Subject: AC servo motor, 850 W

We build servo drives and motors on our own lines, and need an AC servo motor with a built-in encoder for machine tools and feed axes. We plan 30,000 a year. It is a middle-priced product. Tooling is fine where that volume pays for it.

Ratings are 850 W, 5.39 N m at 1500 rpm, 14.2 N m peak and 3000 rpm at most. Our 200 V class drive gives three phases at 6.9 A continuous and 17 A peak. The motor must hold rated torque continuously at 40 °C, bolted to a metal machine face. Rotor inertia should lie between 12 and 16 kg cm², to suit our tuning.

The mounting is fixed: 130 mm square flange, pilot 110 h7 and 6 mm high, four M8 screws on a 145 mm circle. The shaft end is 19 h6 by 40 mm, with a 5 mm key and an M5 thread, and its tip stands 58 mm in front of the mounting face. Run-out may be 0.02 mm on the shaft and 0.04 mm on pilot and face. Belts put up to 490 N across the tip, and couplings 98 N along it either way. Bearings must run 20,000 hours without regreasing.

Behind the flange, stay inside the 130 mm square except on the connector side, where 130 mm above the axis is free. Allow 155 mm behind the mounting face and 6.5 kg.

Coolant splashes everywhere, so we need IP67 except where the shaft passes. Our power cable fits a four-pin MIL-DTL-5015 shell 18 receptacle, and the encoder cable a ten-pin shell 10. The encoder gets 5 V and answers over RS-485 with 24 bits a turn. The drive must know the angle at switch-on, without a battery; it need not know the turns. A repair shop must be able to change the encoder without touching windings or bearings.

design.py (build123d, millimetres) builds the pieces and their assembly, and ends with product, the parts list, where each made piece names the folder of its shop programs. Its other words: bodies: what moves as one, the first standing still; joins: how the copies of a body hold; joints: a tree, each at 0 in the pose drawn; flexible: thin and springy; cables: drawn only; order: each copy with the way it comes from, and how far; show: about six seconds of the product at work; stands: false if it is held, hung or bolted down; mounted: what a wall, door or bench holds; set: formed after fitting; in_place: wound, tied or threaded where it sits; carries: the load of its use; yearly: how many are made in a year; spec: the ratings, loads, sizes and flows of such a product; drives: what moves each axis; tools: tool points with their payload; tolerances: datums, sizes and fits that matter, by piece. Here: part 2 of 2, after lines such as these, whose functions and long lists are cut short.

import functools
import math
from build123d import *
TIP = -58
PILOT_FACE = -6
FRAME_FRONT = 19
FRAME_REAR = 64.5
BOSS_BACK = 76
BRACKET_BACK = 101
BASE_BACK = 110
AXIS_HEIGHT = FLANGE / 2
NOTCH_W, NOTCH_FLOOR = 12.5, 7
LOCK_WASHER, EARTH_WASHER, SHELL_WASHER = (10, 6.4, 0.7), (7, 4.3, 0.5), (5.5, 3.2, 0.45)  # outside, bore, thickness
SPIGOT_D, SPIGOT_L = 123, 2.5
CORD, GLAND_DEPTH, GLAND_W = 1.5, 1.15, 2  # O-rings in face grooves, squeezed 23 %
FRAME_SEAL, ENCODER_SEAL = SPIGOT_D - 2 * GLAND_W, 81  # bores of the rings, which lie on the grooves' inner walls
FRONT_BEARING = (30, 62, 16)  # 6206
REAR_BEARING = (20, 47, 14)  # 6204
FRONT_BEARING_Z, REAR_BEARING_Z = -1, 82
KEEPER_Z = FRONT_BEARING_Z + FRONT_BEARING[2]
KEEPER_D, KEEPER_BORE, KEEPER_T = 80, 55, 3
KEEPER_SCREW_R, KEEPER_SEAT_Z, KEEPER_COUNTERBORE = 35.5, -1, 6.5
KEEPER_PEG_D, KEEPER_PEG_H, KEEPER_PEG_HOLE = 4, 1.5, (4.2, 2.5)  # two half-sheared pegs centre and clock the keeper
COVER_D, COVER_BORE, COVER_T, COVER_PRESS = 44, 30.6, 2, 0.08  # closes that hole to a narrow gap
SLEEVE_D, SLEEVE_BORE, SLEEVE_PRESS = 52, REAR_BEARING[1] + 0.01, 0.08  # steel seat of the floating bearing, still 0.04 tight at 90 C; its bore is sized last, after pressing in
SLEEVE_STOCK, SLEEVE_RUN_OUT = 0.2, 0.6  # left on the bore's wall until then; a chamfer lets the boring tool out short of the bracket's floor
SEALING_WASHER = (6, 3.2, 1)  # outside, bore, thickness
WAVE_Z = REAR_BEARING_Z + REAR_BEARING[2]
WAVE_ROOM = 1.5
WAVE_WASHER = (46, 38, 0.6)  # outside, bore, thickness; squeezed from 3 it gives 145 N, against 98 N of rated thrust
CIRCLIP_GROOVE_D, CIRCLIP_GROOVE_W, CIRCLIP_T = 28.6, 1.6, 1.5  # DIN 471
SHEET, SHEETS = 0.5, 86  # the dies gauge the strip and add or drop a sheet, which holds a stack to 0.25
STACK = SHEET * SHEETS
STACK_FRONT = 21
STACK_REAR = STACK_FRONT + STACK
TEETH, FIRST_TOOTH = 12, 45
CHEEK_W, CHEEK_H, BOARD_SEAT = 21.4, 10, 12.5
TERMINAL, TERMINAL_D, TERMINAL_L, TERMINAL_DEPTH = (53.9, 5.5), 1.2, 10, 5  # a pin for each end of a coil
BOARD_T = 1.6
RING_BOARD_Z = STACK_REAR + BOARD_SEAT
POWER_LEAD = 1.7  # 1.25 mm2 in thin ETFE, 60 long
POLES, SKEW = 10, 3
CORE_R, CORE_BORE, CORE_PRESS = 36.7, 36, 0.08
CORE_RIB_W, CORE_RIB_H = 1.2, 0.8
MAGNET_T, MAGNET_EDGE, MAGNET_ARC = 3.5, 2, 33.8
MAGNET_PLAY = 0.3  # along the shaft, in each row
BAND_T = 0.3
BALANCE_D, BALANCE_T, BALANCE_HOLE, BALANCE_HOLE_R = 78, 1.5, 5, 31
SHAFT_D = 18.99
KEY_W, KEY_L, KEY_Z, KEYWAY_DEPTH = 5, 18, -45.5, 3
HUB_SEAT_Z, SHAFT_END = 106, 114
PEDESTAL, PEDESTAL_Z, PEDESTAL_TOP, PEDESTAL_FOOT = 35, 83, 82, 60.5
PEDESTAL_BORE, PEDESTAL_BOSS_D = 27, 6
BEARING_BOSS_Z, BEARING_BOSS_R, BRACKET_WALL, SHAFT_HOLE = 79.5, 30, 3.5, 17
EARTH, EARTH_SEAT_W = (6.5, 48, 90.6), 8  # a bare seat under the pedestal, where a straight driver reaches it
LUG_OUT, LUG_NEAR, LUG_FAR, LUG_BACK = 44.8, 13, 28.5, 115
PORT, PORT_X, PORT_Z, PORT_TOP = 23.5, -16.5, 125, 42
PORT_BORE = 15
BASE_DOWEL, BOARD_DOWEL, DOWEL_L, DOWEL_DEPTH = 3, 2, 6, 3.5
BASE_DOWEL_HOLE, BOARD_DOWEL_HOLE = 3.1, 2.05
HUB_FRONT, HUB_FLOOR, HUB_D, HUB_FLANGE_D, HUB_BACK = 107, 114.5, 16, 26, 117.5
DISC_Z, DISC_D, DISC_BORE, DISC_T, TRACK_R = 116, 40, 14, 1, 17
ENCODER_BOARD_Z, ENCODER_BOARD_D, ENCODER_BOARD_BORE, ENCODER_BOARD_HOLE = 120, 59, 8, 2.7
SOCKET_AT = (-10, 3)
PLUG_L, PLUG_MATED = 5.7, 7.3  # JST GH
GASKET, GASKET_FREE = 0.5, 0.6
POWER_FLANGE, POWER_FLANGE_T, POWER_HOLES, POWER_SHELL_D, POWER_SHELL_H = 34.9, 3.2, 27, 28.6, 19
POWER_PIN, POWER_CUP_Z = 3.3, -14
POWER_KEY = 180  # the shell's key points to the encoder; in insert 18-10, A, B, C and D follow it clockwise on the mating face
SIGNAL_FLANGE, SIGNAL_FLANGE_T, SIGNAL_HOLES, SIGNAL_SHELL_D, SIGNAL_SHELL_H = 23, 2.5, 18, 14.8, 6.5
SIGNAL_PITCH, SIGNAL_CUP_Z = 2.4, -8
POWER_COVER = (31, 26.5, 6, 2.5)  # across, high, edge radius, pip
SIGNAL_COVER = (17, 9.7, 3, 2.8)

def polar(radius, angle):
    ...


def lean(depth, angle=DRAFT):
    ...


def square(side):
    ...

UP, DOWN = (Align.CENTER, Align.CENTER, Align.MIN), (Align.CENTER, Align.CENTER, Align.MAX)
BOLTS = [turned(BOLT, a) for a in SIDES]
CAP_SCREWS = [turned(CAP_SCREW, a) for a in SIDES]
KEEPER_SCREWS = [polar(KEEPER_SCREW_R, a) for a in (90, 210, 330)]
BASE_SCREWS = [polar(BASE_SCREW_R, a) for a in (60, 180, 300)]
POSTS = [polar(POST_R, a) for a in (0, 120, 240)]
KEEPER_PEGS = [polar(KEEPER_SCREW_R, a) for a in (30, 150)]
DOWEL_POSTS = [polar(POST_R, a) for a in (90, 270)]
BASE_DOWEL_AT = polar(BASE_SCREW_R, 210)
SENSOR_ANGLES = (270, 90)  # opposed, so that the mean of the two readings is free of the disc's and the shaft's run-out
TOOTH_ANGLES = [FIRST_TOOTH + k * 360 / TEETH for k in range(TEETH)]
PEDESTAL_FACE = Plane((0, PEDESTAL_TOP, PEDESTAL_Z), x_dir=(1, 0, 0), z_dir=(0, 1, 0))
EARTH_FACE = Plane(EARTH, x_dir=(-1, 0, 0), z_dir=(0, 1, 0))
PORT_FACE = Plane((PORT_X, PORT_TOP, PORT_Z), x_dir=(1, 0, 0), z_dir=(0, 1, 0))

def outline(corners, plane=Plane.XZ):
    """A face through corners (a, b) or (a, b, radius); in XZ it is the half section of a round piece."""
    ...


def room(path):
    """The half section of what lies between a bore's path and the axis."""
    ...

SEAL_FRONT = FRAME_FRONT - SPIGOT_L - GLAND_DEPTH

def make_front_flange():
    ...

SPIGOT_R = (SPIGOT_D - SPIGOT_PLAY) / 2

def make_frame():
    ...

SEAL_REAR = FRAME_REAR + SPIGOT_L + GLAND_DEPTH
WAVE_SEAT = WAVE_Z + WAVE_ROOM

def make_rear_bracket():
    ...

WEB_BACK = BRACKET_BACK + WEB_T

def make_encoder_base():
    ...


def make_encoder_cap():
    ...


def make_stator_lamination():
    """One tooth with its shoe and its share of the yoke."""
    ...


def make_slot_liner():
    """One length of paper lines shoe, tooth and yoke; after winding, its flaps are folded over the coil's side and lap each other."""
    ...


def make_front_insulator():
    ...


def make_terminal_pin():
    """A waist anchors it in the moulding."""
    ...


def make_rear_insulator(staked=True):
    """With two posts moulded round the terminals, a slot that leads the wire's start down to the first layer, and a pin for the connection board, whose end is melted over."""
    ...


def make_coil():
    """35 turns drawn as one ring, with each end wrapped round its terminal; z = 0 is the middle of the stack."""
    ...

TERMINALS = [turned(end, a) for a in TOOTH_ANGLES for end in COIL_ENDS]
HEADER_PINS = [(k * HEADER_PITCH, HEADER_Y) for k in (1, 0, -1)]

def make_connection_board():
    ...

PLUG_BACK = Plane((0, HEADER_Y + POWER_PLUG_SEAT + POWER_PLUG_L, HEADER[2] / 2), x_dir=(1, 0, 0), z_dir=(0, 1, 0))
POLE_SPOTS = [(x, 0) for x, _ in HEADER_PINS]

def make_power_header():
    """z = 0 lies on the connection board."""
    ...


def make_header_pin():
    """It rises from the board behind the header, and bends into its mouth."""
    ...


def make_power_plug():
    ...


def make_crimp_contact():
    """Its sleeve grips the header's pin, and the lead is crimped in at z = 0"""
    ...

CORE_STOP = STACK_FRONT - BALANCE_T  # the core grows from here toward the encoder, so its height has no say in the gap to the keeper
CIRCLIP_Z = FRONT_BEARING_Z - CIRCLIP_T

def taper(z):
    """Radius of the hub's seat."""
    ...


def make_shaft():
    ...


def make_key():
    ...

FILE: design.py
def make_rotor_lamination():
    with BuildPart() as lamination:
        with BuildSketch():
            Circle(CORE_R)
            with PolarLocations(CORE_R, POLES, start_angle=180 / POLES):
                Rectangle(2 * CORE_RIB_H, CORE_RIB_W)  # ribs that locate the magnets
            Circle(CORE_BORE / 2, mode=Mode.SUBTRACT)
        extrude(amount=SHEET)
    return lamination.part


def make_magnet():
    """Crowned, so that the field in the gap is a sine."""
    half = MAGNET_ARC / 2
    with BuildPart() as magnet:
        with BuildSketch():
            with BuildLine():
                seat = ThreePointArc(polar(CORE_R, -half), (CORE_R, 0), polar(CORE_R, half))
                crown = ThreePointArc(polar(CORE_R + MAGNET_EDGE, -half), (CORE_R + MAGNET_T, 0), polar(CORE_R + MAGNET_EDGE, half))
                Line(seat @ 0, crown @ 0)
                Line(seat @ 1, crown @ 1)
            make_face()
        extrude(amount=STACK / 2 - MAGNET_PLAY)
    return magnet.part


def ring(outer, bore, height):
    with BuildPart() as part:
        with BuildSketch():
            Circle(outer / 2)
            Circle(bore / 2, mode=Mode.SUBTRACT)
        extrude(amount=height)
    return part.part


def make_magnet_band():
    return ring(2 * (CORE_R + MAGNET_T + BAND_T), 2 * (CORE_R + MAGNET_T), STACK)


BALANCE_HOLES = [polar(BALANCE_HOLE_R, k * 360 / POLES) for k in range(POLES)]


def make_balance_ring():
    with BuildPart() as balance:
        with BuildSketch():
            Circle(BALANCE_D / 2)
            Circle(CORE_BORE / 2, mode=Mode.SUBTRACT)
            with Locations(*BALANCE_HOLES):
                Circle(BALANCE_HOLE / 2, mode=Mode.SUBTRACT)  # for balancing putty
        extrude(amount=BALANCE_T)
    return balance.part


# ---------------------------------------------------------------- bearings
def ball_track(bore, outside, width, play=0.0):
    """Section of the ring that the balls sweep."""
    with BuildSketch(Plane.XZ) as sketch:
        with Locations(((bore + outside) / 4, width / 2)):
            Circle(0.15 * (outside - bore) + play)
    return sketch.sketch


def make_inner_ring(bore, outside, width):
    r = bore / 2 + 0.16 * (outside - bore)
    with BuildPart() as inner:
        revolve(outline([(bore / 2, 0, 1), (r, 0), (r, width), (bore / 2, width, 1)]), Axis.Z)
        revolve(ball_track(bore, outside, width, 0.03), Axis.Z, mode=Mode.SUBTRACT)
    return inner.part


def make_outer_ring(bore, outside, width):
    """With the balls and the two seals."""
    r, lip = bore / 2 + 0.16 * (outside - bore) + 0.3, outside / 2 - 0.13 * (outside - bore)
    with BuildPart() as outer:
        revolve(outline([(r, 0.4), (lip, 0.4), (lip, 0), (outside / 2, 0, 1), (outside / 2, width, 1), (lip, width), (lip, width - 0.4), (r, width - 0.4)]), Axis.Z)
        revolve(ball_track(bore, outside, width), Axis.Z)
    return outer.part


def make_bearing_keeper():
    with BuildPart() as keeper:
        with BuildSketch():
            Circle(KEEPER_D / 2)
            Circle(KEEPER_BORE / 2, mode=Mode.SUBTRACT)
            with Locations(*KEEPER_SCREWS):
                Circle(3 / 2, mode=Mode.SUBTRACT)
        extrude(amount=KEEPER_T)
        with Locations(*[(x, y, KEEPER_T) for x, y in KEEPER_PEGS]):
            Cylinder(KEEPER_PEG_D / 2, KEEPER_PEG_H, align=UP)
        with Locations(*KEEPER_PEGS):
            Cylinder(KEEPER_PEG_D / 2, KEEPER_PEG_H, align=UP, mode=Mode.SUBTRACT)
    return keeper.part


def make_dust_cover():
    return ring(COVER_D + COVER_PRESS, COVER_BORE, COVER_T)


SLEEVE_R = (SLEEVE_D + SLEEVE_PRESS) / 2
SLEEVE_OUTSIDE = [(SLEEVE_R - 0.6, WAVE_SEAT), (SLEEVE_R, WAVE_SEAT - 1), (SLEEVE_R, BEARING_BOSS_Z)]
SLEEVE_MOUTH = [(SLEEVE_BORE / 2 + 0.5, BEARING_BOSS_Z), (SLEEVE_BORE / 2, BEARING_BOSS_Z + 1)]
SLEEVE_FOOT = [(SLEEVE_BORE / 2, WAVE_SEAT - SLEEVE_RUN_OUT), (SLEEVE_BORE / 2 + SLEEVE_RUN_OUT, WAVE_SEAT)]


def make_bearing_sleeve():
    with BuildPart() as sleeve:
        revolve(outline([*SLEEVE_OUTSIDE, *SLEEVE_MOUTH, *SLEEVE_FOOT]), Axis.Z)
    return sleeve.part


def make_circlip():
    r = CIRCLIP_GROOVE_D / 2
    with BuildPart() as clip:
        with BuildSketch():
            with Locations((0, -0.8)):
                Circle(r + 2.7)
            with Locations((-3.4, r + 2), (3.4, r + 2)):
                Circle(2.6)
                Circle(1, mode=Mode.SUBTRACT)
            Circle(r, mode=Mode.SUBTRACT)
            with Locations((0, r)):
                Rectangle(2, 12, mode=Mode.SUBTRACT)
        extrude(amount=CIRCLIP_T)
    return clip.part


def make_wave_washer():
    """Three waves, drawn 0.2 higher than their room."""
    outer, inner, t = WAVE_WASHER[0] / 2, WAVE_WASHER[1] / 2, WAVE_WASHER[2]
    rise = WAVE_ROOM + 0.2 - t
    heights = [(a, rise * (1 - math.cos(math.radians(3 * a))) / 2) for a in range(0, 121, 10)]
    sections = [outline([(inner, z), (outer, z), (outer, z + t), (inner, z + t)], Plane.XZ.rotated((0, 0, a))) for a, z in heights]
    with BuildPart() as wave:
        loft(sections)
    with BuildPart() as washer:
        with PolarLocations(0, 3):
            add(wave.part)
    return washer.part


# ---------------------------------------------------------------- encoder
HUB_FRONT_PATH = [(HUB_D / 2 - 0.3, HUB_FRONT), (HUB_D / 2, HUB_FRONT + 0.3), (HUB_D / 2, SHAFT_END), (HUB_FLANGE_D / 2, SHAFT_END), (HUB_FLANGE_D / 2, DISC_Z)]
DISC_SPIGOT = DISC_BORE - 0.2  # room to push the disc's track true to the taper before its glue is cured
HUB_REAR_PATH = [(DISC_SPIGOT / 2 - 0.3, HUB_BACK), (DISC_SPIGOT / 2, HUB_BACK - 0.3), (DISC_SPIGOT / 2, DISC_Z)]
HUB_BORE = [(taper(HUB_FRONT) + 0.3, HUB_FRONT), (taper(HUB_FRONT + 0.3), HUB_FRONT + 0.3), (taper(HUB_FLOOR), HUB_FLOOR), (3.4 / 2, HUB_FLOOR)]


def make_encoder_hub():
    with BuildPart() as hub:
        revolve(outline([*HUB_FRONT_PATH, *HUB_REAR_PATH[::-1], (3.4 / 2, HUB_BACK), *HUB_BORE[::-1]]), Axis.Z)
    return hub.part


def make_code_disc():
    with BuildPart() as disc:
        revolve(outline([(DISC_BORE / 2 + 0.4, 0), (DISC_D / 2, 0), (DISC_D / 2, DISC_T), (DISC_BORE / 2, DISC_T), (DISC_BORE / 2, 0.4)]), Axis.Z)
    return disc.part


def make_encoder_board():
    with BuildPart() as board:
        with BuildSketch():
            Circle(ENCODER_BOARD_D / 2)
            Circle(ENCODER_BOARD_BORE / 2, mode=Mode.SUBTRACT)
            for spots, d in ((POSTS, ENCODER_BOARD_HOLE), (DOWEL_POSTS, BOARD_DOWEL_HOLE)):
                with Locations(*spots):
                    Circle(d / 2, mode=Mode.SUBTRACT)
        extrude(amount=BOARD_T)
    return board.part


def make_optical_sensor():
    """Light source and receiver on one substrate, under a glass window."""
    with BuildPart() as sensor:
        Box(6, 6, 0.8, align=DOWN)
        Box(4.4, 4.4, 1.5, align=DOWN)
    return sensor.part


def make_encoder_socket():
    with BuildPart() as socket:
        Box(9.5, 4.25, 4.05, align=UP)
        with BuildSketch(Plane.XY.offset(PLUG_MATED - PLUG_L)):
            Rectangle(7.46, 2.76)
            with Locations((0, 1.4)):
                Rectangle(3, 2)  # keyway
        extrude(amount=4, mode=Mode.SUBTRACT)
    return socket.part


def make_encoder_plug():
    with BuildPart() as plug:
        with BuildSketch():
            Rectangle(7.5, 2.8)
            with Locations((0, 1.4)):
                Rectangle(2.8, 2.7)  # latch, which also keys it
        extrude(amount=PLUG_L)
    return plug.part


# ---------------------------------------------------------------- connectors
POWER_PINS = square(2 * POWER_PIN)
SIGNAL_PINS = [((k - (n - 1) / 2) * SIGNAL_PITCH, row * SIGNAL_PITCH) for row, n in ((-1, 3), (0, 4), (1, 3)) for k in range(n)]


def receptacle(side, thick, holes, screw, shell, high, back, pins, pin, cups):
    """A square-flanged receptacle with a keyed shell, its pins and their solder cups."""
    with BuildPart() as part:
        with BuildSketch():
            RectangleRounded(side, side, (side - holes) / 2)
            with Locations(*square(holes)):
                Circle((screw + 0.3) / 2, mode=Mode.SUBTRACT)
        extrude(amount=thick)
        top = thick + high
        revolve(room([(back / 2, cups * 0.6), (back / 2, 1), (shell / 2, 1), (shell / 2, top - 0.6), (shell / 2 - 0.6, top), (shell * 0.42, top), (shell * 0.42, thick)]), Axis.Z)
        with Locations((0, shell * 0.42, thick)):
            Box(pin + 0.5, shell / 12, high - 1, align=UP)
        with Locations(*pins):
            Cylinder(pin / 2, top - 2, align=UP)
            Cylinder(pin * 0.75, -cups, align=DOWN)
    return part.part


def make_power_receptacle():
    return receptacle(POWER_FLANGE, POWER_FLANGE_T, POWER_HOLES, 3, POWER_SHELL_D, POWER_SHELL_H, 25.4, POWER_PINS, 2.4, POWER_CUP_Z)


def make_encoder_receptacle():
    return receptacle(SIGNAL_FLANGE, SIGNAL_FLANGE_T, SIGNAL_HOLES, 2.5, SIGNAL_SHELL_D, SIGNAL_SHELL_H, 13, SIGNAL_PINS, 1, SIGNAL_CUP_Z)


def make_gasket(side, holes, screw, bore):
    with BuildPart() as gasket:
        with BuildSketch():
            RectangleRounded(side, side, (side - holes) / 2)
            Circle(bore / 2, mode=Mode.SUBTRACT)
            with Locations(*square(holes)):
                Circle((screw + 0.2) / 2, mode=Mode.SUBTRACT)
        extrude(amount=GASKET_FREE)
    return gasket.part


def cover_outside(sizes):
    d, high, edge, pip = sizes
    return [(d / 2, 0), (d / 2 - lean(high, 0.5), high - 0.5, edge), (pip + 1, high, 2), (0.7, high + pip, 1), (0.2, high + pip)]


def cover_inside(shell, sizes):
    d, high, edge, _ = sizes
    r = 0.975 * shell / 2
    wall = d / 2 - r
    return [(shell / 2 + 0.2, 0), (r, 1.5), (r - lean(high, 0.5), high - wall - 0.4, edge - wall), (0.6, high - wall + 0.2)]


def shipping_cap(shell, sizes):
    """A soft cap with a pip on its crown; it is 2.5 % under the receptacle's shell, and grips it."""
    with BuildPart() as cap:
        revolve(room(cover_outside(sizes)), Axis.Z)
        revolve(room(cover_inside(shell, sizes)), Axis.Z, mode=Mode.SUBTRACT)
    return cap.part


def make_power_cap():
    return shipping_cap(POWER_SHELL_D, POWER_COVER)


def make_signal_cap():
    return shipping_cap(SIGNAL_SHELL_D, SIGNAL_COVER)


LUG_T, LUG_L = 0.8, 12


def make_earth_lug():
    with BuildPart() as lug:
        with BuildSketch():
            Circle(3.5)
            Rectangle(LUG_L - 2, 3.4, align=(Align.MIN, Align.CENTER))
            Circle(4.3 / 2, mode=Mode.SUBTRACT)
        extrude(amount=LUG_T)
        with BuildSketch(Plane.YZ.offset(LUG_L)):
            with Locations((0, 1.8)):
                Circle(1.75)
        extrude(amount=-5)
    return lug.part


# ---------------------------------------------------------------- standard parts
def shank(d, length):
    return [(d / 2 - 0.1 * d, -length), (d / 2, -length + 0.12 * d), (d / 2, 0)]


def make_cap_screw(d, length):
    """ISO 4762"""
    head, key = {3: (5.5, 2.5), 4: (7, 3), 6: (10, 5)}[d]
    with BuildPart() as screw:
        revolve(room([*shank(d, length), (head / 2, 0), (head / 2, 0.9 * d), (0.45 * head, d)]), Axis.Z)
        with BuildSketch(Plane.XY.offset(d)):
            RegularPolygon(key / 2, 6, major_radius=False)
        extrude(amount=-0.55 * d, mode=Mode.SUBTRACT)
    return screw.part


def make_pan_screw(d, length):
    """ISO 7045"""
    head, high = {2.5: (5, 2.1), 3: (5.6, 2.4)}[d]
    with BuildPart() as screw:
        revolve(room([*shank(d, length), (head / 2, 0), (head / 2, high, 0.55 * high)]), Axis.Z)
        with BuildSketch(Plane.XY.offset(high)):
            Rectangle(0.5 * head, 0.12 * head)
            Rectangle(0.12 * head, 0.5 * head)
        extrude(amount=-0.55 * high, mode=Mode.SUBTRACT)
    return screw.part


def make_dowel(d):
    """ISO 2338"""
    with BuildPart() as dowel:
        Cylinder(d / 2, DOWEL_L, align=UP)
        chamfer(dowel.edges().filter_by(GeomType.CIRCLE), d / 10)
    return dowel.part


def make_washer(sizes):
    return ring(*sizes)


def make_o_ring(bore):
    with BuildPart() as o_ring:
        Torus((bore + CORD) / 2, CORD / 2)
    return o_ring.part


# ---------------------------------------------------------------- placing
MOTOR = Location(Plane((0, 0, AXIS_HEIGHT), x_dir=(0, 1, 0), z_dir=(1, 0, 0)))
POWER = MOTOR * Location(PEDESTAL_FACE.offset(GASKET))
SIGNAL = MOTOR * Location(PORT_FACE.offset(GASKET))
EARTHING = MOTOR * Location(EARTH_FACE)
OVER = Rot(180, 0, 0)
PAD_Z, PLUG_Z = RING_BOARD_Z + BOARD_T, ENCODER_BOARD_Z + BOARD_T + PLUG_MATED


def at(z, spot=(0, 0), angle=0):
    return MOTOR * Pos(*spot, z) * Rot(0, 0, angle)


def point(place, x, y, z):
    return [round(v, 2) for v in (place * Pos(x, y, z)).position]


if __name__ == "__main__":
    stator_lamination, rotor_lamination = make_stator_lamination(), make_rotor_lamination()
    front_insulator, rear_insulator, coil = make_front_insulator(), make_rear_insulator(), make_coil()
    slot_liner, terminal_pin = make_slot_liner(), make_terminal_pin()
    header_pin, crimp_contact = make_header_pin(), make_crimp_contact()
    magnet, balance_ring = make_magnet(), make_balance_ring()
    sensor, board_dowel = make_optical_sensor(), make_dowel(BOARD_DOWEL)
    frame_seal, encoder_seal = make_o_ring(FRAME_SEAL), make_o_ring(ENCODER_SEAL)
    frame_screw, keeper_screw, cap_screw = make_cap_screw(6, 25), make_cap_screw(3, 20), make_cap_screw(3, 20)
    base_screw, board_screw = make_cap_screw(3, 10), make_pan_screw(2.5, 6)
    power_screw, signal_screw = make_pan_screw(3, 10), make_pan_screw(2.5, 8)
    lock_washer, sealing_washer, shell_washer = make_washer(LOCK_WASHER), make_washer(SEALING_WASHER), make_washer(SHELL_WASHER)
    assembly = Compound(children=[
        MOTOR * make_front_flange(),  # Front flange-1
        MOTOR * make_frame(),  # Frame-1
        MOTOR * make_rear_bracket(),  # Rear bracket-1
        MOTOR * make_encoder_base(),  # Encoder base-1
        MOTOR * make_encoder_cap(),  # Encoder cap-1
        *[at(NOTCH_FLOOR, p) * OVER * lock_washer for p in BOLTS],  # Lock washer
        *[at(BOSS_BACK, p) * lock_washer for p in BOLTS],  # Lock washer
        *[at(NOTCH_FLOOR - LOCK_WASHER[2], p) * OVER * frame_screw for p in BOLTS],  # Frame screw
        *[at(BOSS_BACK + LOCK_WASHER[2], p) * frame_screw for p in BOLTS],  # Frame screw
        *[at(LUG_BACK, p) * cap_screw for p in CAP_SCREWS],  # Cap screw
        *[at(z) * frame_seal for z in (SEAL_FRONT + GLAND_DEPTH / 2, SEAL_REAR - GLAND_DEPTH / 2)],  # Frame O-ring
        *[at(z) * encoder_seal for z in (BRACKET_BACK + GLAND_DEPTH / 2, BASE_BACK - GLAND_DEPTH / 2)],  # Encoder O-ring
        *[at(STACK_FRONT + k * SHEET, angle=a) * stator_lamination for a in TOOTH_ANGLES for k in range(SHEETS)],  # Stator lamination
        *[at(STACK_FRONT, angle=a) * OVER * front_insulator for a in TOOTH_ANGLES],  # Front insulator
        *[at(STACK_REAR, angle=a) * rear_insulator for a in TOOTH_ANGLES],  # Rear insulator
        *[at(STACK_REAR + CHEEK_H - TERMINAL_DEPTH, p) * terminal_pin for p in TERMINALS],  # Terminal pin
        *[at(STACK_FRONT + STACK / 2, angle=a) * Rot(over, 0, 0) * slot_liner for a in TOOTH_ANGLES for over in (0, 180)],  # Slot liner
        *[at(STACK_FRONT + STACK / 2, angle=a) * coil for a in TOOTH_ANGLES],  # Coil
        at(RING_BOARD_Z) * make_connection_board(),  # Connection board-1
        at(PAD_Z) * make_power_header(),  # Power header-1
        *[at(PAD_Z, p) * header_pin for p in HEADER_PINS],  # Header pin
        at(PAD_Z) * make_power_plug(),  # Power plug-1
        *[at(PAD_Z) * Location(PLUG_BACK) * Pos(*p) * crimp_contact for p in POLE_SPOTS],  # Crimp contact
        MOTOR * make_shaft(),  # Shaft-1
        at(KEY_Z, (0, SHAFT_D / 2 - KEYWAY_DEPTH)) * Rot(-90, 0, 90) * make_key(),  # Key-1
        *[at(STACK_FRONT + k * SHEET, angle=SKEW * (k >= SHEETS / 2)) * rotor_lamination for k in range(SHEETS)],  # Rotor lamination
        *[at(STACK_FRONT + row * STACK / 2 + MAGNET_PLAY / 2, angle=row * SKEW + k * 360 / POLES) * magnet for row in (0, 1) for k in range(POLES)],  # Magnet
        at(STACK_FRONT) * make_magnet_band(),  # Magnet band-1
        *[at(z) * balance_ring for z in (CORE_STOP, STACK_REAR)],  # Balance ring
        at(FRONT_BEARING_Z) * make_inner_ring(*FRONT_BEARING),  # Front bearing inner ring-1
        at(FRONT_BEARING_Z) * make_outer_ring(*FRONT_BEARING),  # Front bearing outer ring-1
        at(REAR_BEARING_Z) * make_inner_ring(*REAR_BEARING),  # Rear bearing inner ring-1
        at(REAR_BEARING_Z) * make_outer_ring(*REAR_BEARING),  # Rear bearing outer ring-1
        MOTOR * make_bearing_sleeve(),  # Bearing sleeve-1
        at(KEEPER_Z + KEEPER_T) * Rot(0, 180, 0) * make_bearing_keeper(),  # Bearing keeper-1
        *[at(KEEPER_SEAT_Z, p) * OVER * sealing_washer for p in KEEPER_SCREWS],  # Sealing washer
        *[at(KEEPER_SEAT_Z - SEALING_WASHER[2], p) * OVER * keeper_screw for p in KEEPER_SCREWS],  # Keeper screw
        at(CIRCLIP_Z) * make_circlip(),  # Circlip-1
        at(PILOT_FACE) * make_dust_cover(),  # Dust cover-1
        at(WAVE_Z - 0.1) * make_wave_washer(),  # Wave washer-1
        *[at(WEB_BACK, p) * base_screw for p in BASE_SCREWS],  # Base screw
        at(BRACKET_BACK - DOWEL_DEPTH, BASE_DOWEL_AT) * make_dowel(BASE_DOWEL),  # Base dowel-1
        *[at(ENCODER_BOARD_Z - DOWEL_DEPTH, p) * board_dowel for p in DOWEL_POSTS],  # Board dowel
        MOTOR * make_encoder_hub(),  # Encoder hub-1
        at(HUB_BACK) * make_cap_screw(3, 10),  # Hub screw-1
        at(DISC_Z) * make_code_disc(),  # Code disc-1
        at(ENCODER_BOARD_Z) * make_encoder_board(),  # Encoder board-1
        *[at(ENCODER_BOARD_Z, polar(TRACK_R, a), a + 90) * sensor for a in SENSOR_ANGLES],  # Optical sensor
        *[at(ENCODER_BOARD_Z + BOARD_T, p) * board_screw for p in POSTS],  # Board screw
        at(ENCODER_BOARD_Z + BOARD_T, SOCKET_AT) * make_encoder_socket(),  # Encoder socket-1
        at(PLUG_Z - PLUG_L, SOCKET_AT) * make_encoder_plug(),  # Encoder plug-1
        POWER * Pos(0, 0, -GASKET_FREE) * make_gasket(POWER_FLANGE, POWER_HOLES, 3, PEDESTAL_BORE),  # Power gasket-1
        POWER * Rot(0, 0, POWER_KEY) * make_power_receptacle(),  # Power receptacle-1
        *[POWER * Pos(*p, POWER_FLANGE_T) * shell_washer for p in square(POWER_HOLES)],  # Shell washer
        *[POWER * Pos(*p, POWER_FLANGE_T + SHELL_WASHER[2]) * power_screw for p in square(POWER_HOLES)],  # Power screw
        POWER * Pos(0, 0, POWER_FLANGE_T) * make_power_cap(),  # Power cap-1
        SIGNAL * Pos(0, 0, -GASKET_FREE) * make_gasket(SIGNAL_FLANGE, SIGNAL_HOLES, 2.5, PORT_BORE),  # Signal gasket-1
        SIGNAL * make_encoder_receptacle(),  # Encoder receptacle-1
        *[SIGNAL * Pos(*p, SIGNAL_FLANGE_T) * signal_screw for p in square(SIGNAL_HOLES)],  # Signal screw
        SIGNAL * Pos(0, 0, SIGNAL_FLANGE_T) * make_signal_cap(),  # Signal cap-1
        EARTHING * make_earth_lug(),  # Earth lug-1
        EARTHING * Pos(0, 0, LUG_T) * make_washer(EARTH_WASHER),  # Earth washer-1
        EARTHING * Pos(0, 0, LUG_T + EARTH_WASHER[2]) * make_cap_screw(4, 8),  # Earth screw-1
    ])


def copies(name, count):
    return [f"{name}-{k + 1}" for k in range(count)]


def put(names, way, travel):
    return {"put": names, "from": way, "travel": travel}


def each(names, way, travel):
    return [put([name], way, travel) for name in names]


FRONT, REAR, ABOVE, BELOW = [-1, 0, 0], [1, 0, 0], [0, 0, 1], [0, 0, -1]
STATOR_SHEETS, ROTOR_SHEETS = copies("Stator lamination", TEETH * SHEETS), copies("Rotor lamination", SHEETS)
SEGMENTS = [STATOR_SHEETS[k * SHEETS:(k + 1) * SHEETS] for k in range(TEETH)]
LINERS, TERMINAL_PINS, SENSORS = copies("Slot liner", 2 * TEETH), copies("Terminal pin", 2 * TEETH), copies("Optical sensor", 2)
FRONT_INSULATORS, REAR_INSULATORS, COILS = copies("Front insulator", TEETH), copies("Rear insulator", TEETH), copies("Coil", TEETH)
MAGNETS, FRAME_SCREWS, LOCK_WASHERS = copies("Magnet", 2 * POLES), copies("Frame screw", 8), copies("Lock washer", 8)
HEADER_POLES, CONTACTS = copies("Header pin", 3), copies("Crimp contact", 3)
BLACK = "#17181a paint"


def moulded_in(k):
    """Two terminals stand in the mould, and their insulator is moulded round them."""
    return {"group": f"insulator {k + 1}", "steps": [{"put": TERMINAL_PINS[2 * k:2 * k + 2]}, put([REAR_INSULATORS[k]], FRONT, 8)]}


def segment(k):
    """A tooth is stacked, insulated and wound in the open, with no slot mouth in the wire's way."""
    sides = [[0, *polar(1, TOOTH_ANGLES[k] + turn)] for turn in (90, -90)]
    return {"group": f"segment {k + 1}", "steps": [
        {"put": SEGMENTS[k][:1]},
        *each(SEGMENTS[k][1:], REAR, 3),
        put([FRONT_INSULATORS[k]], FRONT, 5),
        put([f"@insulator {k + 1}"], REAR, 5),
        *[put([liner], way, 12) for liner, way in zip(LINERS[2 * k:], sides)],
        {"put": [COILS[k]], "in_place": "wound"}]}


def lead(d, colour, *stops):
    """A wire through stops (point, direction), both given about the motor's datum."""
    return {"d": d, "finish": f"{colour} plastic", "through": [["housing", point(MOTOR, *p), [w[2], w[0], w[1]]] for p, w in stops]}


def power_cup(k):
    return POWER_PINS[k][0], PEDESTAL_TOP + GASKET + POWER_CUP_Z, PEDESTAL_Z - POWER_PINS[k][1]


def signal_cup(k):
    return PORT_X + SIGNAL_PINS[k][0], PORT_TOP + GASKET + SIGNAL_CUP_Z, PORT_Z - SIGNAL_PINS[k][1]


def coiled(start, cup, points):
    """A power lead lies in one loop in the pedestal, through points whose z counts from the pedestal's axis."""
    way = [start[0], *[(x, y, PEDESTAL_Z + z) for x, y, z in points], power_cup(cup)]
    headings = [[round(b - a, 1) for a, b in zip(before, after)] for before, after in zip(way, way[2:])]
    return [start, *zip(way[1:], headings), (way[-1], (0, 1, 0))]


def power_pole(k):
    return (HEADER_PINS[k][0], PLUG_BACK.origin.Y, PAD_Z + PLUG_BACK.origin.Z), (0, 1, 0)


def harness(k, cup):
    """One of five wires that leave the plug side by side, and lie in a loop under the cap's roof."""
    x, z, r = SOCKET_AT[0] + 1.25 * (k - 2), PLUG_Z + 3.6, 14 - 1.25 * (k - 2)
    loop = [((x + r + polar(r, a)[0], -3 + polar(r, a)[1], z), (*polar(1, a + 90), 0)) for a in (180, 270, 0, 90)]
    return [((x, SOCKET_AT[1], PLUG_Z), (0, 0, 1)), *loop, ((signal_cup(cup)[0], 25, z - 3), (0, 1, -0.5)), (signal_cup(cup), (0, 1, 0))]


LUG_END = (EARTH[0] - LUG_L, EARTH[1] + 1.8, EARTH[2]), (-1, 0, 0)

product = {
    "name": "AC servo motor 850 W",
    "yearly": 30000,
    "pieces": {
        "Front flange": {"folder": "front_flange", "material": "aluminium A380", "finish": BLACK},
        "Frame": {"folder": "frame", "material": "aluminium 6063-T6", "finish": BLACK},
        "Rear bracket": {"folder": "rear_bracket", "material": "aluminium A380", "finish": BLACK},
        "Encoder base": {"folder": "encoder_base", "material": "aluminium A380", "finish": BLACK},
        "Encoder cap": {"folder": "encoder_cap", "material": "aluminium A380", "finish": BLACK},
        "Shaft": {"folder": "shaft", "material": "steel C45", "finish": "steel"},
        "Stator lamination": {"folder": "stator_lamination", "material": "electrical steel M400-50A", "finish": "steel"},
        "Rotor lamination": {"folder": "rotor_lamination", "material": "electrical steel M400-50A", "finish": "steel"},
        "Front insulator": {"folder": "front_insulator", "material": "PPS-GF40", "finish": "#e6dcc0 plastic"},
        "Rear insulator": {"folder": "rear_insulator", "material": "PPS-GF40", "finish": "#e6dcc0 plastic", "set": True},
        "Connection board": {"folder": "connection_board", "material": "FR4", "finish": "green plastic"},
        "Balance ring": {"folder": "balance_ring", "material": "stainless steel 304", "finish": "stainless steel"},
        "Bearing keeper": {"folder": "bearing_keeper", "material": "steel DC01", "finish": "zinc steel"},
        "Bearing sleeve": {"folder": "bearing_sleeve", "material": "steel C45", "finish": "steel"},
        "Dust cover": {"folder": "dust_cover", "material": "aluminium 5052-H32", "finish": "aluminium"},
        "Encoder hub": {"folder": "encoder_hub", "material": "aluminium 6061-T6", "finish": "aluminium"},
        "Encoder board": {"folder": "encoder_board", "material": "FR4", "finish": "green plastic"},
        "Power cap": {"folder": "power_cap", "material": "TPE", "finish": "black plastic"},
        "Signal cap": {"folder": "signal_cap", "material": "TPE", "finish": "black plastic"},

        # seen from the bore, coils 1, 4, 5, 8, 9 and 12 are wound clockwise from their first terminal, and the other six anticlockwise
        "Coil": {"bought": "enamelled copper wire 1.06 mm grade 2 class H, 4.9 m for 35 turns, 0.095 ohm", "material": "copper", "finish": "copper", "grams": 38},
        "Slot liner": {"bought": "aramid slot paper 0.25 mm class H, 48 x 33", "material": "aramid paper", "finish": "#f1ead2 plastic", "grams": 0.4, "flexible": True},
        "Terminal pin": {"bought": "tinned copper terminal pin 1.2 x 10, waisted for moulding in", "material": "copper", "finish": "tin", "grams": 0.1},
        "Power header": {"bought": "keyed board header, side entry, 3 poles at 6.2, 20 A 600 V", "material": "plastic", "finish": "white plastic", "grams": 1},
        "Header pin": {"bought": "keyed board header, side entry, 3 poles at 6.2, 20 A 600 V", "material": "brass", "finish": "tin", "grams": 0.2},
        "Power plug": {"bought": "keyed latching crimp plug, 3 poles at 6.2, 20 A 600 V", "material": "plastic", "finish": "white plastic", "grams": 1.2},
        "Crimp contact": {"bought": "tinned crimp contact for a 1.4 pin and 1.25 mm2, 20 A", "material": "phosphor bronze", "finish": "tin", "grams": 0.6},
        "Magnet": {"bought": "NdFeB arc magnet N38SH 22 x 21.2 x 3.5, nickel-plated", "material": "NdFeB", "finish": "nickel", "grams": 10.7},
        "Magnet band": {"bought": "glass fibre banding tape 0.3 mm with epoxy, class H", "material": "glass fibre", "finish": "#d9d2a0 plastic", "grams": 6},
        "Key": {"bought": "parallel key DIN 6885 A 5 x 5 x 18", "material": "steel", "finish": "blackened steel", "grams": 4},
        "Front bearing inner ring": {"bought": "ball bearing 6206-2RS 30 x 62 x 16", "material": "steel", "finish": "steel", "grams": 60},
        "Front bearing outer ring": {"bought": "ball bearing 6206-2RS 30 x 62 x 16", "material": "steel", "finish": "steel", "grams": 140},
        "Rear bearing inner ring": {"bought": "BEARING 6204"},
        "Rear bearing outer ring": {"bought": "BEARING 6204"},
        "Circlip": {"bought": "circlip DIN 471 30 x 1.5", "material": "spring steel", "finish": "blackened steel", "grams": 3, "flexible": True},
        "Wave washer": {"bought": "wave spring washer 46 x 38 x 0.6 for a 6204 bearing, free height 3, 145 N at 1.5", "material": "spring steel", "finish": "blackened steel", "grams": 2.5, "flexible": True},
        "Code disc": {"bought": "reflective glass code disc 40 x 14 x 1, absolute code track and 512-line fine track", "material": "glass", "finish": "chrome", "grams": 3},
        "Optical sensor": {"bought": "reflective absolute optical encoder sensor 3.3 V, 24 bit in one turn, SPI", "material": "plastic", "finish": "black plastic", "grams": 0.2},
        "Encoder socket": {"bought": "socket JST GH BM05B-GHS-TBT", "material": "plastic", "finish": "white plastic", "grams": 0.3},
        "Encoder plug": {"bought": "plug JST GH GHR-05V-S", "material": "plastic", "finish": "white plastic", "grams": 0.2},
        "Power receptacle": {"bought": "sealed box receptacle MIL-DTL-5015 18-10P, 4 pins, 23 A 500 V, IP67", "material": "aluminium", "finish": BLACK, "grams": 30},
        "Encoder receptacle": {"bought": "sealed square-flange receptacle, 10 pins, 3 A, IP67", "material": "zinc", "finish": BLACK, "grams": 12},
        "Power gasket": {"bought": "flange gasket for shell 18, NBR", "material": "rubber NBR", "finish": "black rubber", "grams": 0.5},
        "Signal gasket": {"bought": "flange gasket for shell 10, NBR", "material": "rubber NBR", "finish": "black rubber", "grams": 0.3},
        "Earth lug": {"bought": "crimp ring terminal M4 for 1.25 mm2", "material": "copper", "finish": "tin", "grams": 0.7},
        "Lock washer": {"bought": "serrated safety washer S 6, 6.4 x 10 x 0.7", "material": "spring steel", "finish": "blackened steel", "grams": 0.25},
        "Earth washer": {"bought": "serrated safety washer S 4, 4.3 x 7 x 0.5", "material": "spring steel", "finish": "zinc steel", "grams": 0.1},
        "Shell washer": {"bought": "serrated safety washer S 3, 3.2 x 5.5 x 0.45", "material": "spring steel", "finish": "zinc steel", "grams": 0.05},
        "Sealing washer": {"bought": "soft copper sealing washer 3.2 x 6 x 1", "material": "copper", "finish": "copper", "grams": 0.2},
        "Frame O-ring": {"bought": f"ORING {FRAME_SEAL}x{CORD}"},
        "Encoder O-ring": {"bought": f"ORING {ENCODER_SEAL}x{CORD}"},
        "Base dowel": {"bought": f"ISO2338 {BASE_DOWEL}x{DOWEL_L}"},
        "Board dowel": {"bought": f"ISO2338 {BOARD_DOWEL}x{DOWEL_L}"},
        "Frame screw": {"bought": "ISO4762 M6x25", "finish": "blackened steel"},
        "Keeper screw": {"bought": "ISO4762 M3x20"},
        "Cap screw": {"bought": "ISO4762 M3x20", "finish": "blackened steel"},
        "Base screw": {"bought": "ISO4762 M3x10"},
        "Hub screw": {"bought": "ISO4762 M3x10"},
        "Board screw": {"bought": "ISO7045 M2.5x6"},
        "Power screw": {"bought": "ISO7045 M3x10", "finish": "zinc steel"},
        "Signal screw": {"bought": "ISO7045 M2.5x8", "finish": "zinc steel"},
        "Earth screw": {"bought": "ISO4762 M4x8", "finish": "zinc steel"},
    },
    "bodies": {
        "housing": ["Front flange-1"],
        "rotor": ["Shaft-1", "Key-1", *ROTOR_SHEETS, *MAGNETS, "Magnet band-1", *copies("Balance ring", 2), "Front bearing inner ring-1", "Rear bearing inner ring-1",
                  "Circlip-1", "Encoder hub-1", "Hub screw-1", "Code disc-1"],
    },
    "joins": [
        # the stacks are bonded in their dies by the varnish on the strip
        *[[a, b, "glue"] for stack in (*SEGMENTS, ROTOR_SHEETS) for a, b in zip(stack, stack[1:])],
        # the hot frame is shrunk on the dovetailed ring over retaining compound, which carries the torque once the warm aluminium has let the fit go;
        *[[stack[SHEETS // 2], "Frame-1", "glue"] for stack in SEGMENTS],
        # the rotor's seat on the shaft is knurled
        *[[sheet, "Shaft-1", "press"] for sheet in (*ROTOR_SHEETS, *copies("Balance ring", 2))],
        *[[coil, insulator, "tie"] for row in (FRONT_INSULATORS, REAR_INSULATORS) for coil, insulator in zip(COILS, row)],
        *[[insulator, "Connection board-1", "stake"] for insulator in REAR_INSULATORS],
        *[[pin, REAR_INSULATORS[k // 2], "overmould"] for k, pin in enumerate(TERMINAL_PINS)],
        *[[pin, other, "solder"] for k, pin in enumerate(TERMINAL_PINS) for other in (COILS[k // 2], "Connection board-1")],
        # the varnish bonds the folded liners to their coils
        *[[liner, COILS[k // 2], "glue"] for k, liner in enumerate(LINERS)],
        *[[pin, "Connection board-1", "solder"] for pin in HEADER_POLES],
        *[[magnet, ROTOR_SHEETS[SHEETS // 4 + k // POLES * SHEETS // 2], "glue"] for k, magnet in enumerate(MAGNETS)],
        *[[magnet, "Magnet band-1", "glue"] for magnet in MAGNETS],
        ["Front bearing inner ring-1", "Shaft-1", "press"], ["Rear bearing inner ring-1", "Shaft-1", "press"],
        ["Circlip-1", "Shaft-1", "snap"], ["Key-1", "Shaft-1", "press"],
        ["Bearing sleeve-1", "Rear bracket-1", "press"], ["Dust cover-1", "Front flange-1", "press"],
        ["Base dowel-1", "Rear bracket-1", "press"], *[[dowel, "Encoder base-1", "press"] for dowel in copies("Board dowel", 2)],
        ["Code disc-1", "Encoder hub-1", "glue"],
        *[[part, "Encoder board-1", "solder"] for part in (*SENSORS, "Encoder socket-1")],
        # the plugs latch in their sockets, and the contacts in their plug
        ["Encoder plug-1", "Encoder socket-1", "press"], ["Power plug-1", "Power header-1", "press"],
        *[[contact, other, "press"] for contact, pin in zip(CONTACTS, HEADER_POLES) for other in ("Power plug-1", pin)],
        # every screw without a safety washer has locking compound in its thread; only the one that turns is listed
        ["Hub screw-1", "Shaft-1", "glue"],
        ["Power cap-1", "Power receptacle-1", "press"], ["Signal cap-1", "Encoder receptacle-1", "press"],
    ],
    "joints": [{"name": "shaft", "type": "hinge", "on": "housing", "moves": "rotor", "at": point(MOTOR, 0, 0, 0), "axis": REAR}],
    "drives": [{"joint": "shaft", "by": ["Stator lamination-1", "Magnet-1"], "rated": 5.39, "peak": 14.2, "speed": 18000, "brake": False}],
    "tools": [{"on": "Shaft-1", "at": point(MOTOR, 0, 0, TIP), "payload_kg": 50}],
    # Power: three phases of 200 V from the drive, 6.9 A rated and 17 A peak. Pins A, B, C of the power receptacle (23 A) feed U, V, W through
    #   1.25 mm2 leads and the keyed plug (20 A) to the connection board; pin D goes to the earth lug, on bare metal in the rear bracket.
    #   Serrated washers bond the receptacle's shell to the bracket.
    # Encoder: 5 V, 0.1 A from the drive. 5 V, 0 V, the RS-485 pair and frame ground run from the encoder receptacle to the board's socket;
    #   the board makes 3.3 V for both sensors, processor, memory and line driver. The angle is absolute within a turn, and needs no battery.
    #   A TVS array at the socket clamps the pair to 0 V. Frame ground reaches the housing through a plated screw hole of the board, on a bare post.
    # There is no brake and no fan; the fuses, the overload protection and safe torque off are in the drive's cabinet.
    # Each receptacle comes with its leads soldered on and its plug crimped. The power leads reach out of the pedestal, and a twist of the
    #   receptacle coils them up in it; the encoder's lie in a loop, so that the cap can be lifted to reach the plug.
    "cables": [
        lead(POWER_LEAD, "red", *coiled(power_pole(2), 2, [(-2, 63, -9.5), (8.5, 64, -10), (10.5, 60, -1), (1, 61.5, 3.5)])),
        lead(POWER_LEAD, "white", *coiled(power_pole(1), 1, [(3.5, 61.5, 6), (-4.5, 65, 10), (-11, 57.5, 6), (-7.5, 58, -3.5)])),
        lead(POWER_LEAD, "blue", *coiled(power_pole(0), 0, [(5, 63, 7), (-3.5, 67.5, 10), (-10, 62, 4), (-3, 59.5, -3.5)])),
        lead(POWER_LEAD, "green", *coiled(LUG_END, 3, [(-11.5, 52, 4), (-10.5, 58.5, -6), (2, 58.5, -11), (8, 59, -7), (6.5, 61.5, 1)])),
        *[lead(0.9, colour, *harness(k, cup)) for k, (colour, cup) in enumerate((("red", 6), ("black", 2), ("blue", 1), ("white", 0), ("green", 3)))],
    ],
    "order": [
        *[group(k) for k in range(TEETH) for group in (moulded_in, segment)],
        {"group": "header", "steps": [
            {"put": ["Power header-1"]},
            put(HEADER_POLES, BELOW, 12)]},
        {"group": "wiring", "steps": [
            {"put": ["Connection board-1"]},
            put(["@header"], REAR, 5)]},
        {"group": "plug", "steps": [
            {"put": ["Power plug-1"]},
            put(CONTACTS, ABOVE, 15)]},
        {"group": "stator", "steps": [
            {"put": ["@segment 1"]},
            *each([f"@segment {k + 1}" for k in range(1, TEETH)], REAR, 70),
            put(["@wiring"], REAR, 10)]},
        # the keeper is laid on its pegs and screwed down in the open
        {"group": "flange", "steps": [
            {"put": ["Front flange-1"]},
            put(["Front bearing inner ring-1", "Front bearing outer ring-1"], REAR, 25),
            put(["Bearing keeper-1"], REAR, 10),
            put(copies("Sealing washer", 3), FRONT, 10),
            put(copies("Keeper screw", 3), FRONT, 25),
            put(["Frame O-ring-1"], REAR, 10)]},
        {"group": "core", "steps": [
            {"put": ROTOR_SHEETS[:1]},
            *each(ROTOR_SHEETS[1:], REAR, 3)]},
        {"group": "rotor", "steps": [
            {"put": ["Shaft-1"]},
            *each(["Balance ring-1", "@core"], REAR, 100),
            *[put([name], [0, *polar(1, k // POLES * SKEW + k * 360 / POLES)], 12) for k, name in enumerate(MAGNETS)],
            put(["Balance ring-2"], REAR, 55),
            {"put": ["Magnet band-1"], "in_place": "wound"},
            put(["Rear bearing inner ring-1", "Rear bearing outer ring-1"], REAR, 35),
            # a sleeve through the flange's hole presses on the inner ring alone
            put(["@flange"], FRONT, 80),
            *each(["Circlip-1", "Dust cover-1"], FRONT, 60)]},
        {"group": "bracket", "steps": [
            {"put": ["Rear bracket-1"]},
            # the pressed-in sleeve is bored to size before anything else goes in, so that the bearing slides in it
            *each(["Bearing sleeve-1", "Wave washer-1", "Frame O-ring-2"], FRONT, 35),
            put(["Base dowel-1"], REAR, 6)]},
        {"group": "base", "steps": [
            {"put": ["Encoder base-1"]},
            put(copies("Board dowel", 2), REAR, 6),
            put(["Encoder O-ring-1"], FRONT, 5),
            put(["Encoder O-ring-2"], REAR, 15)]},
        # the hub turns on a master taper under a microscope; the disc is pushed until its track runs within 0.005, and the glue is cured there
        {"group": "disc", "steps": [
            {"put": ["Encoder hub-1"]},
            put(["Code disc-1"], REAR, 5)]},
        {"group": "board", "steps": [
            {"put": ["Encoder board-1"]},
            put(SENSORS, FRONT, 5),
            put(["Encoder socket-1"], REAR, 5)]},
        {"group": "cap", "steps": [
            {"put": ["Encoder cap-1"]},
            *each(["Signal gasket-1", "Encoder receptacle-1"], ABOVE, 12),
            put(copies("Signal screw", 4), ABOVE, 15)]},
        {"put": ["Frame-1"]},
        # the fixture holds the stator by its grooves, with the header under the pedestal's place
        put(["@stator"], REAR, 60),
        put(["@rotor"], FRONT, 110),
        put(LOCK_WASHERS[:4], FRONT, 15),
        put(FRAME_SCREWS[:4], FRONT, 35),
        put(["@bracket"], REAR, 55),
        put(LOCK_WASHERS[4:], REAR, 30),
        put(FRAME_SCREWS[4:], REAR, 55),
        # the bracket has closed with no wire in it; plug and lug go down the open pedestal, with the receptacle held beside it
        *each(["Power gasket-1", "@plug", "Earth lug-1", "Earth washer-1", "Earth screw-1"], ABOVE, 50),
        put(["Power receptacle-1"], ABOVE, 20),
        put(copies("Shell washer", 4), ABOVE, 25),
        put(copies("Power screw", 4), ABOVE, 30),
        put(["@base"], REAR, 20),
        put(copies("Base screw", 3), REAR, 25),
        *each(["@disc", "Hub screw-1", "@board"], REAR, 20),
        put(copies("Board screw", 3), REAR, 15),
        # direct current locks the rotor on a pole, and that angle is stored in the encoder, with its error against a reference over one turn
        *each(["Encoder plug-1", "@cap"], REAR, 30),
        put(copies("Cap screw", 4), REAR, 45),
        put(["Key-1", "Power cap-1", "Signal cap-1"], ABOVE, 25),
    ],
    "show": [{"move": {"shaft": 90}, "seconds": 0.7}, {"move": {"shaft": 180}, "seconds": 0.7}, {"move": {"shaft": -180}, "seconds": 1.4},
             {"move": {"shaft": 1080}, "seconds": 2.4, "steady": True}, {"move": {"shaft": 720}, "seconds": 1}],
    "carries": [{"on": ["Shaft-1"], "newtons": 490}],
    "tolerances": {"Frame": {"features": [{"at": [SPIGOT_R, 0, z], "size": "js7"} for z in (FRAME_FRONT - SPIGOT_L / 2, FRAME_REAR + SPIGOT_L / 2)]}},
    "stands": False,
    "mounted": ["Front flange-1"],
    # IP67 but for the shaft's passage, which has no oil seal
    "spec": {"grams": 5500, "size": [195, 130, None], "volts": 200, "watts": 850, "ip": 67, "mates": [["Front flange-1", "PCD 145"]],
             "loads": [{"on": "Shaft-1", "newtons": 98, "way": REAR, "at": point(MOTOR, 0, 0, TIP)}, {"joint": "shaft", "newton_metres": 14.2}]},
}
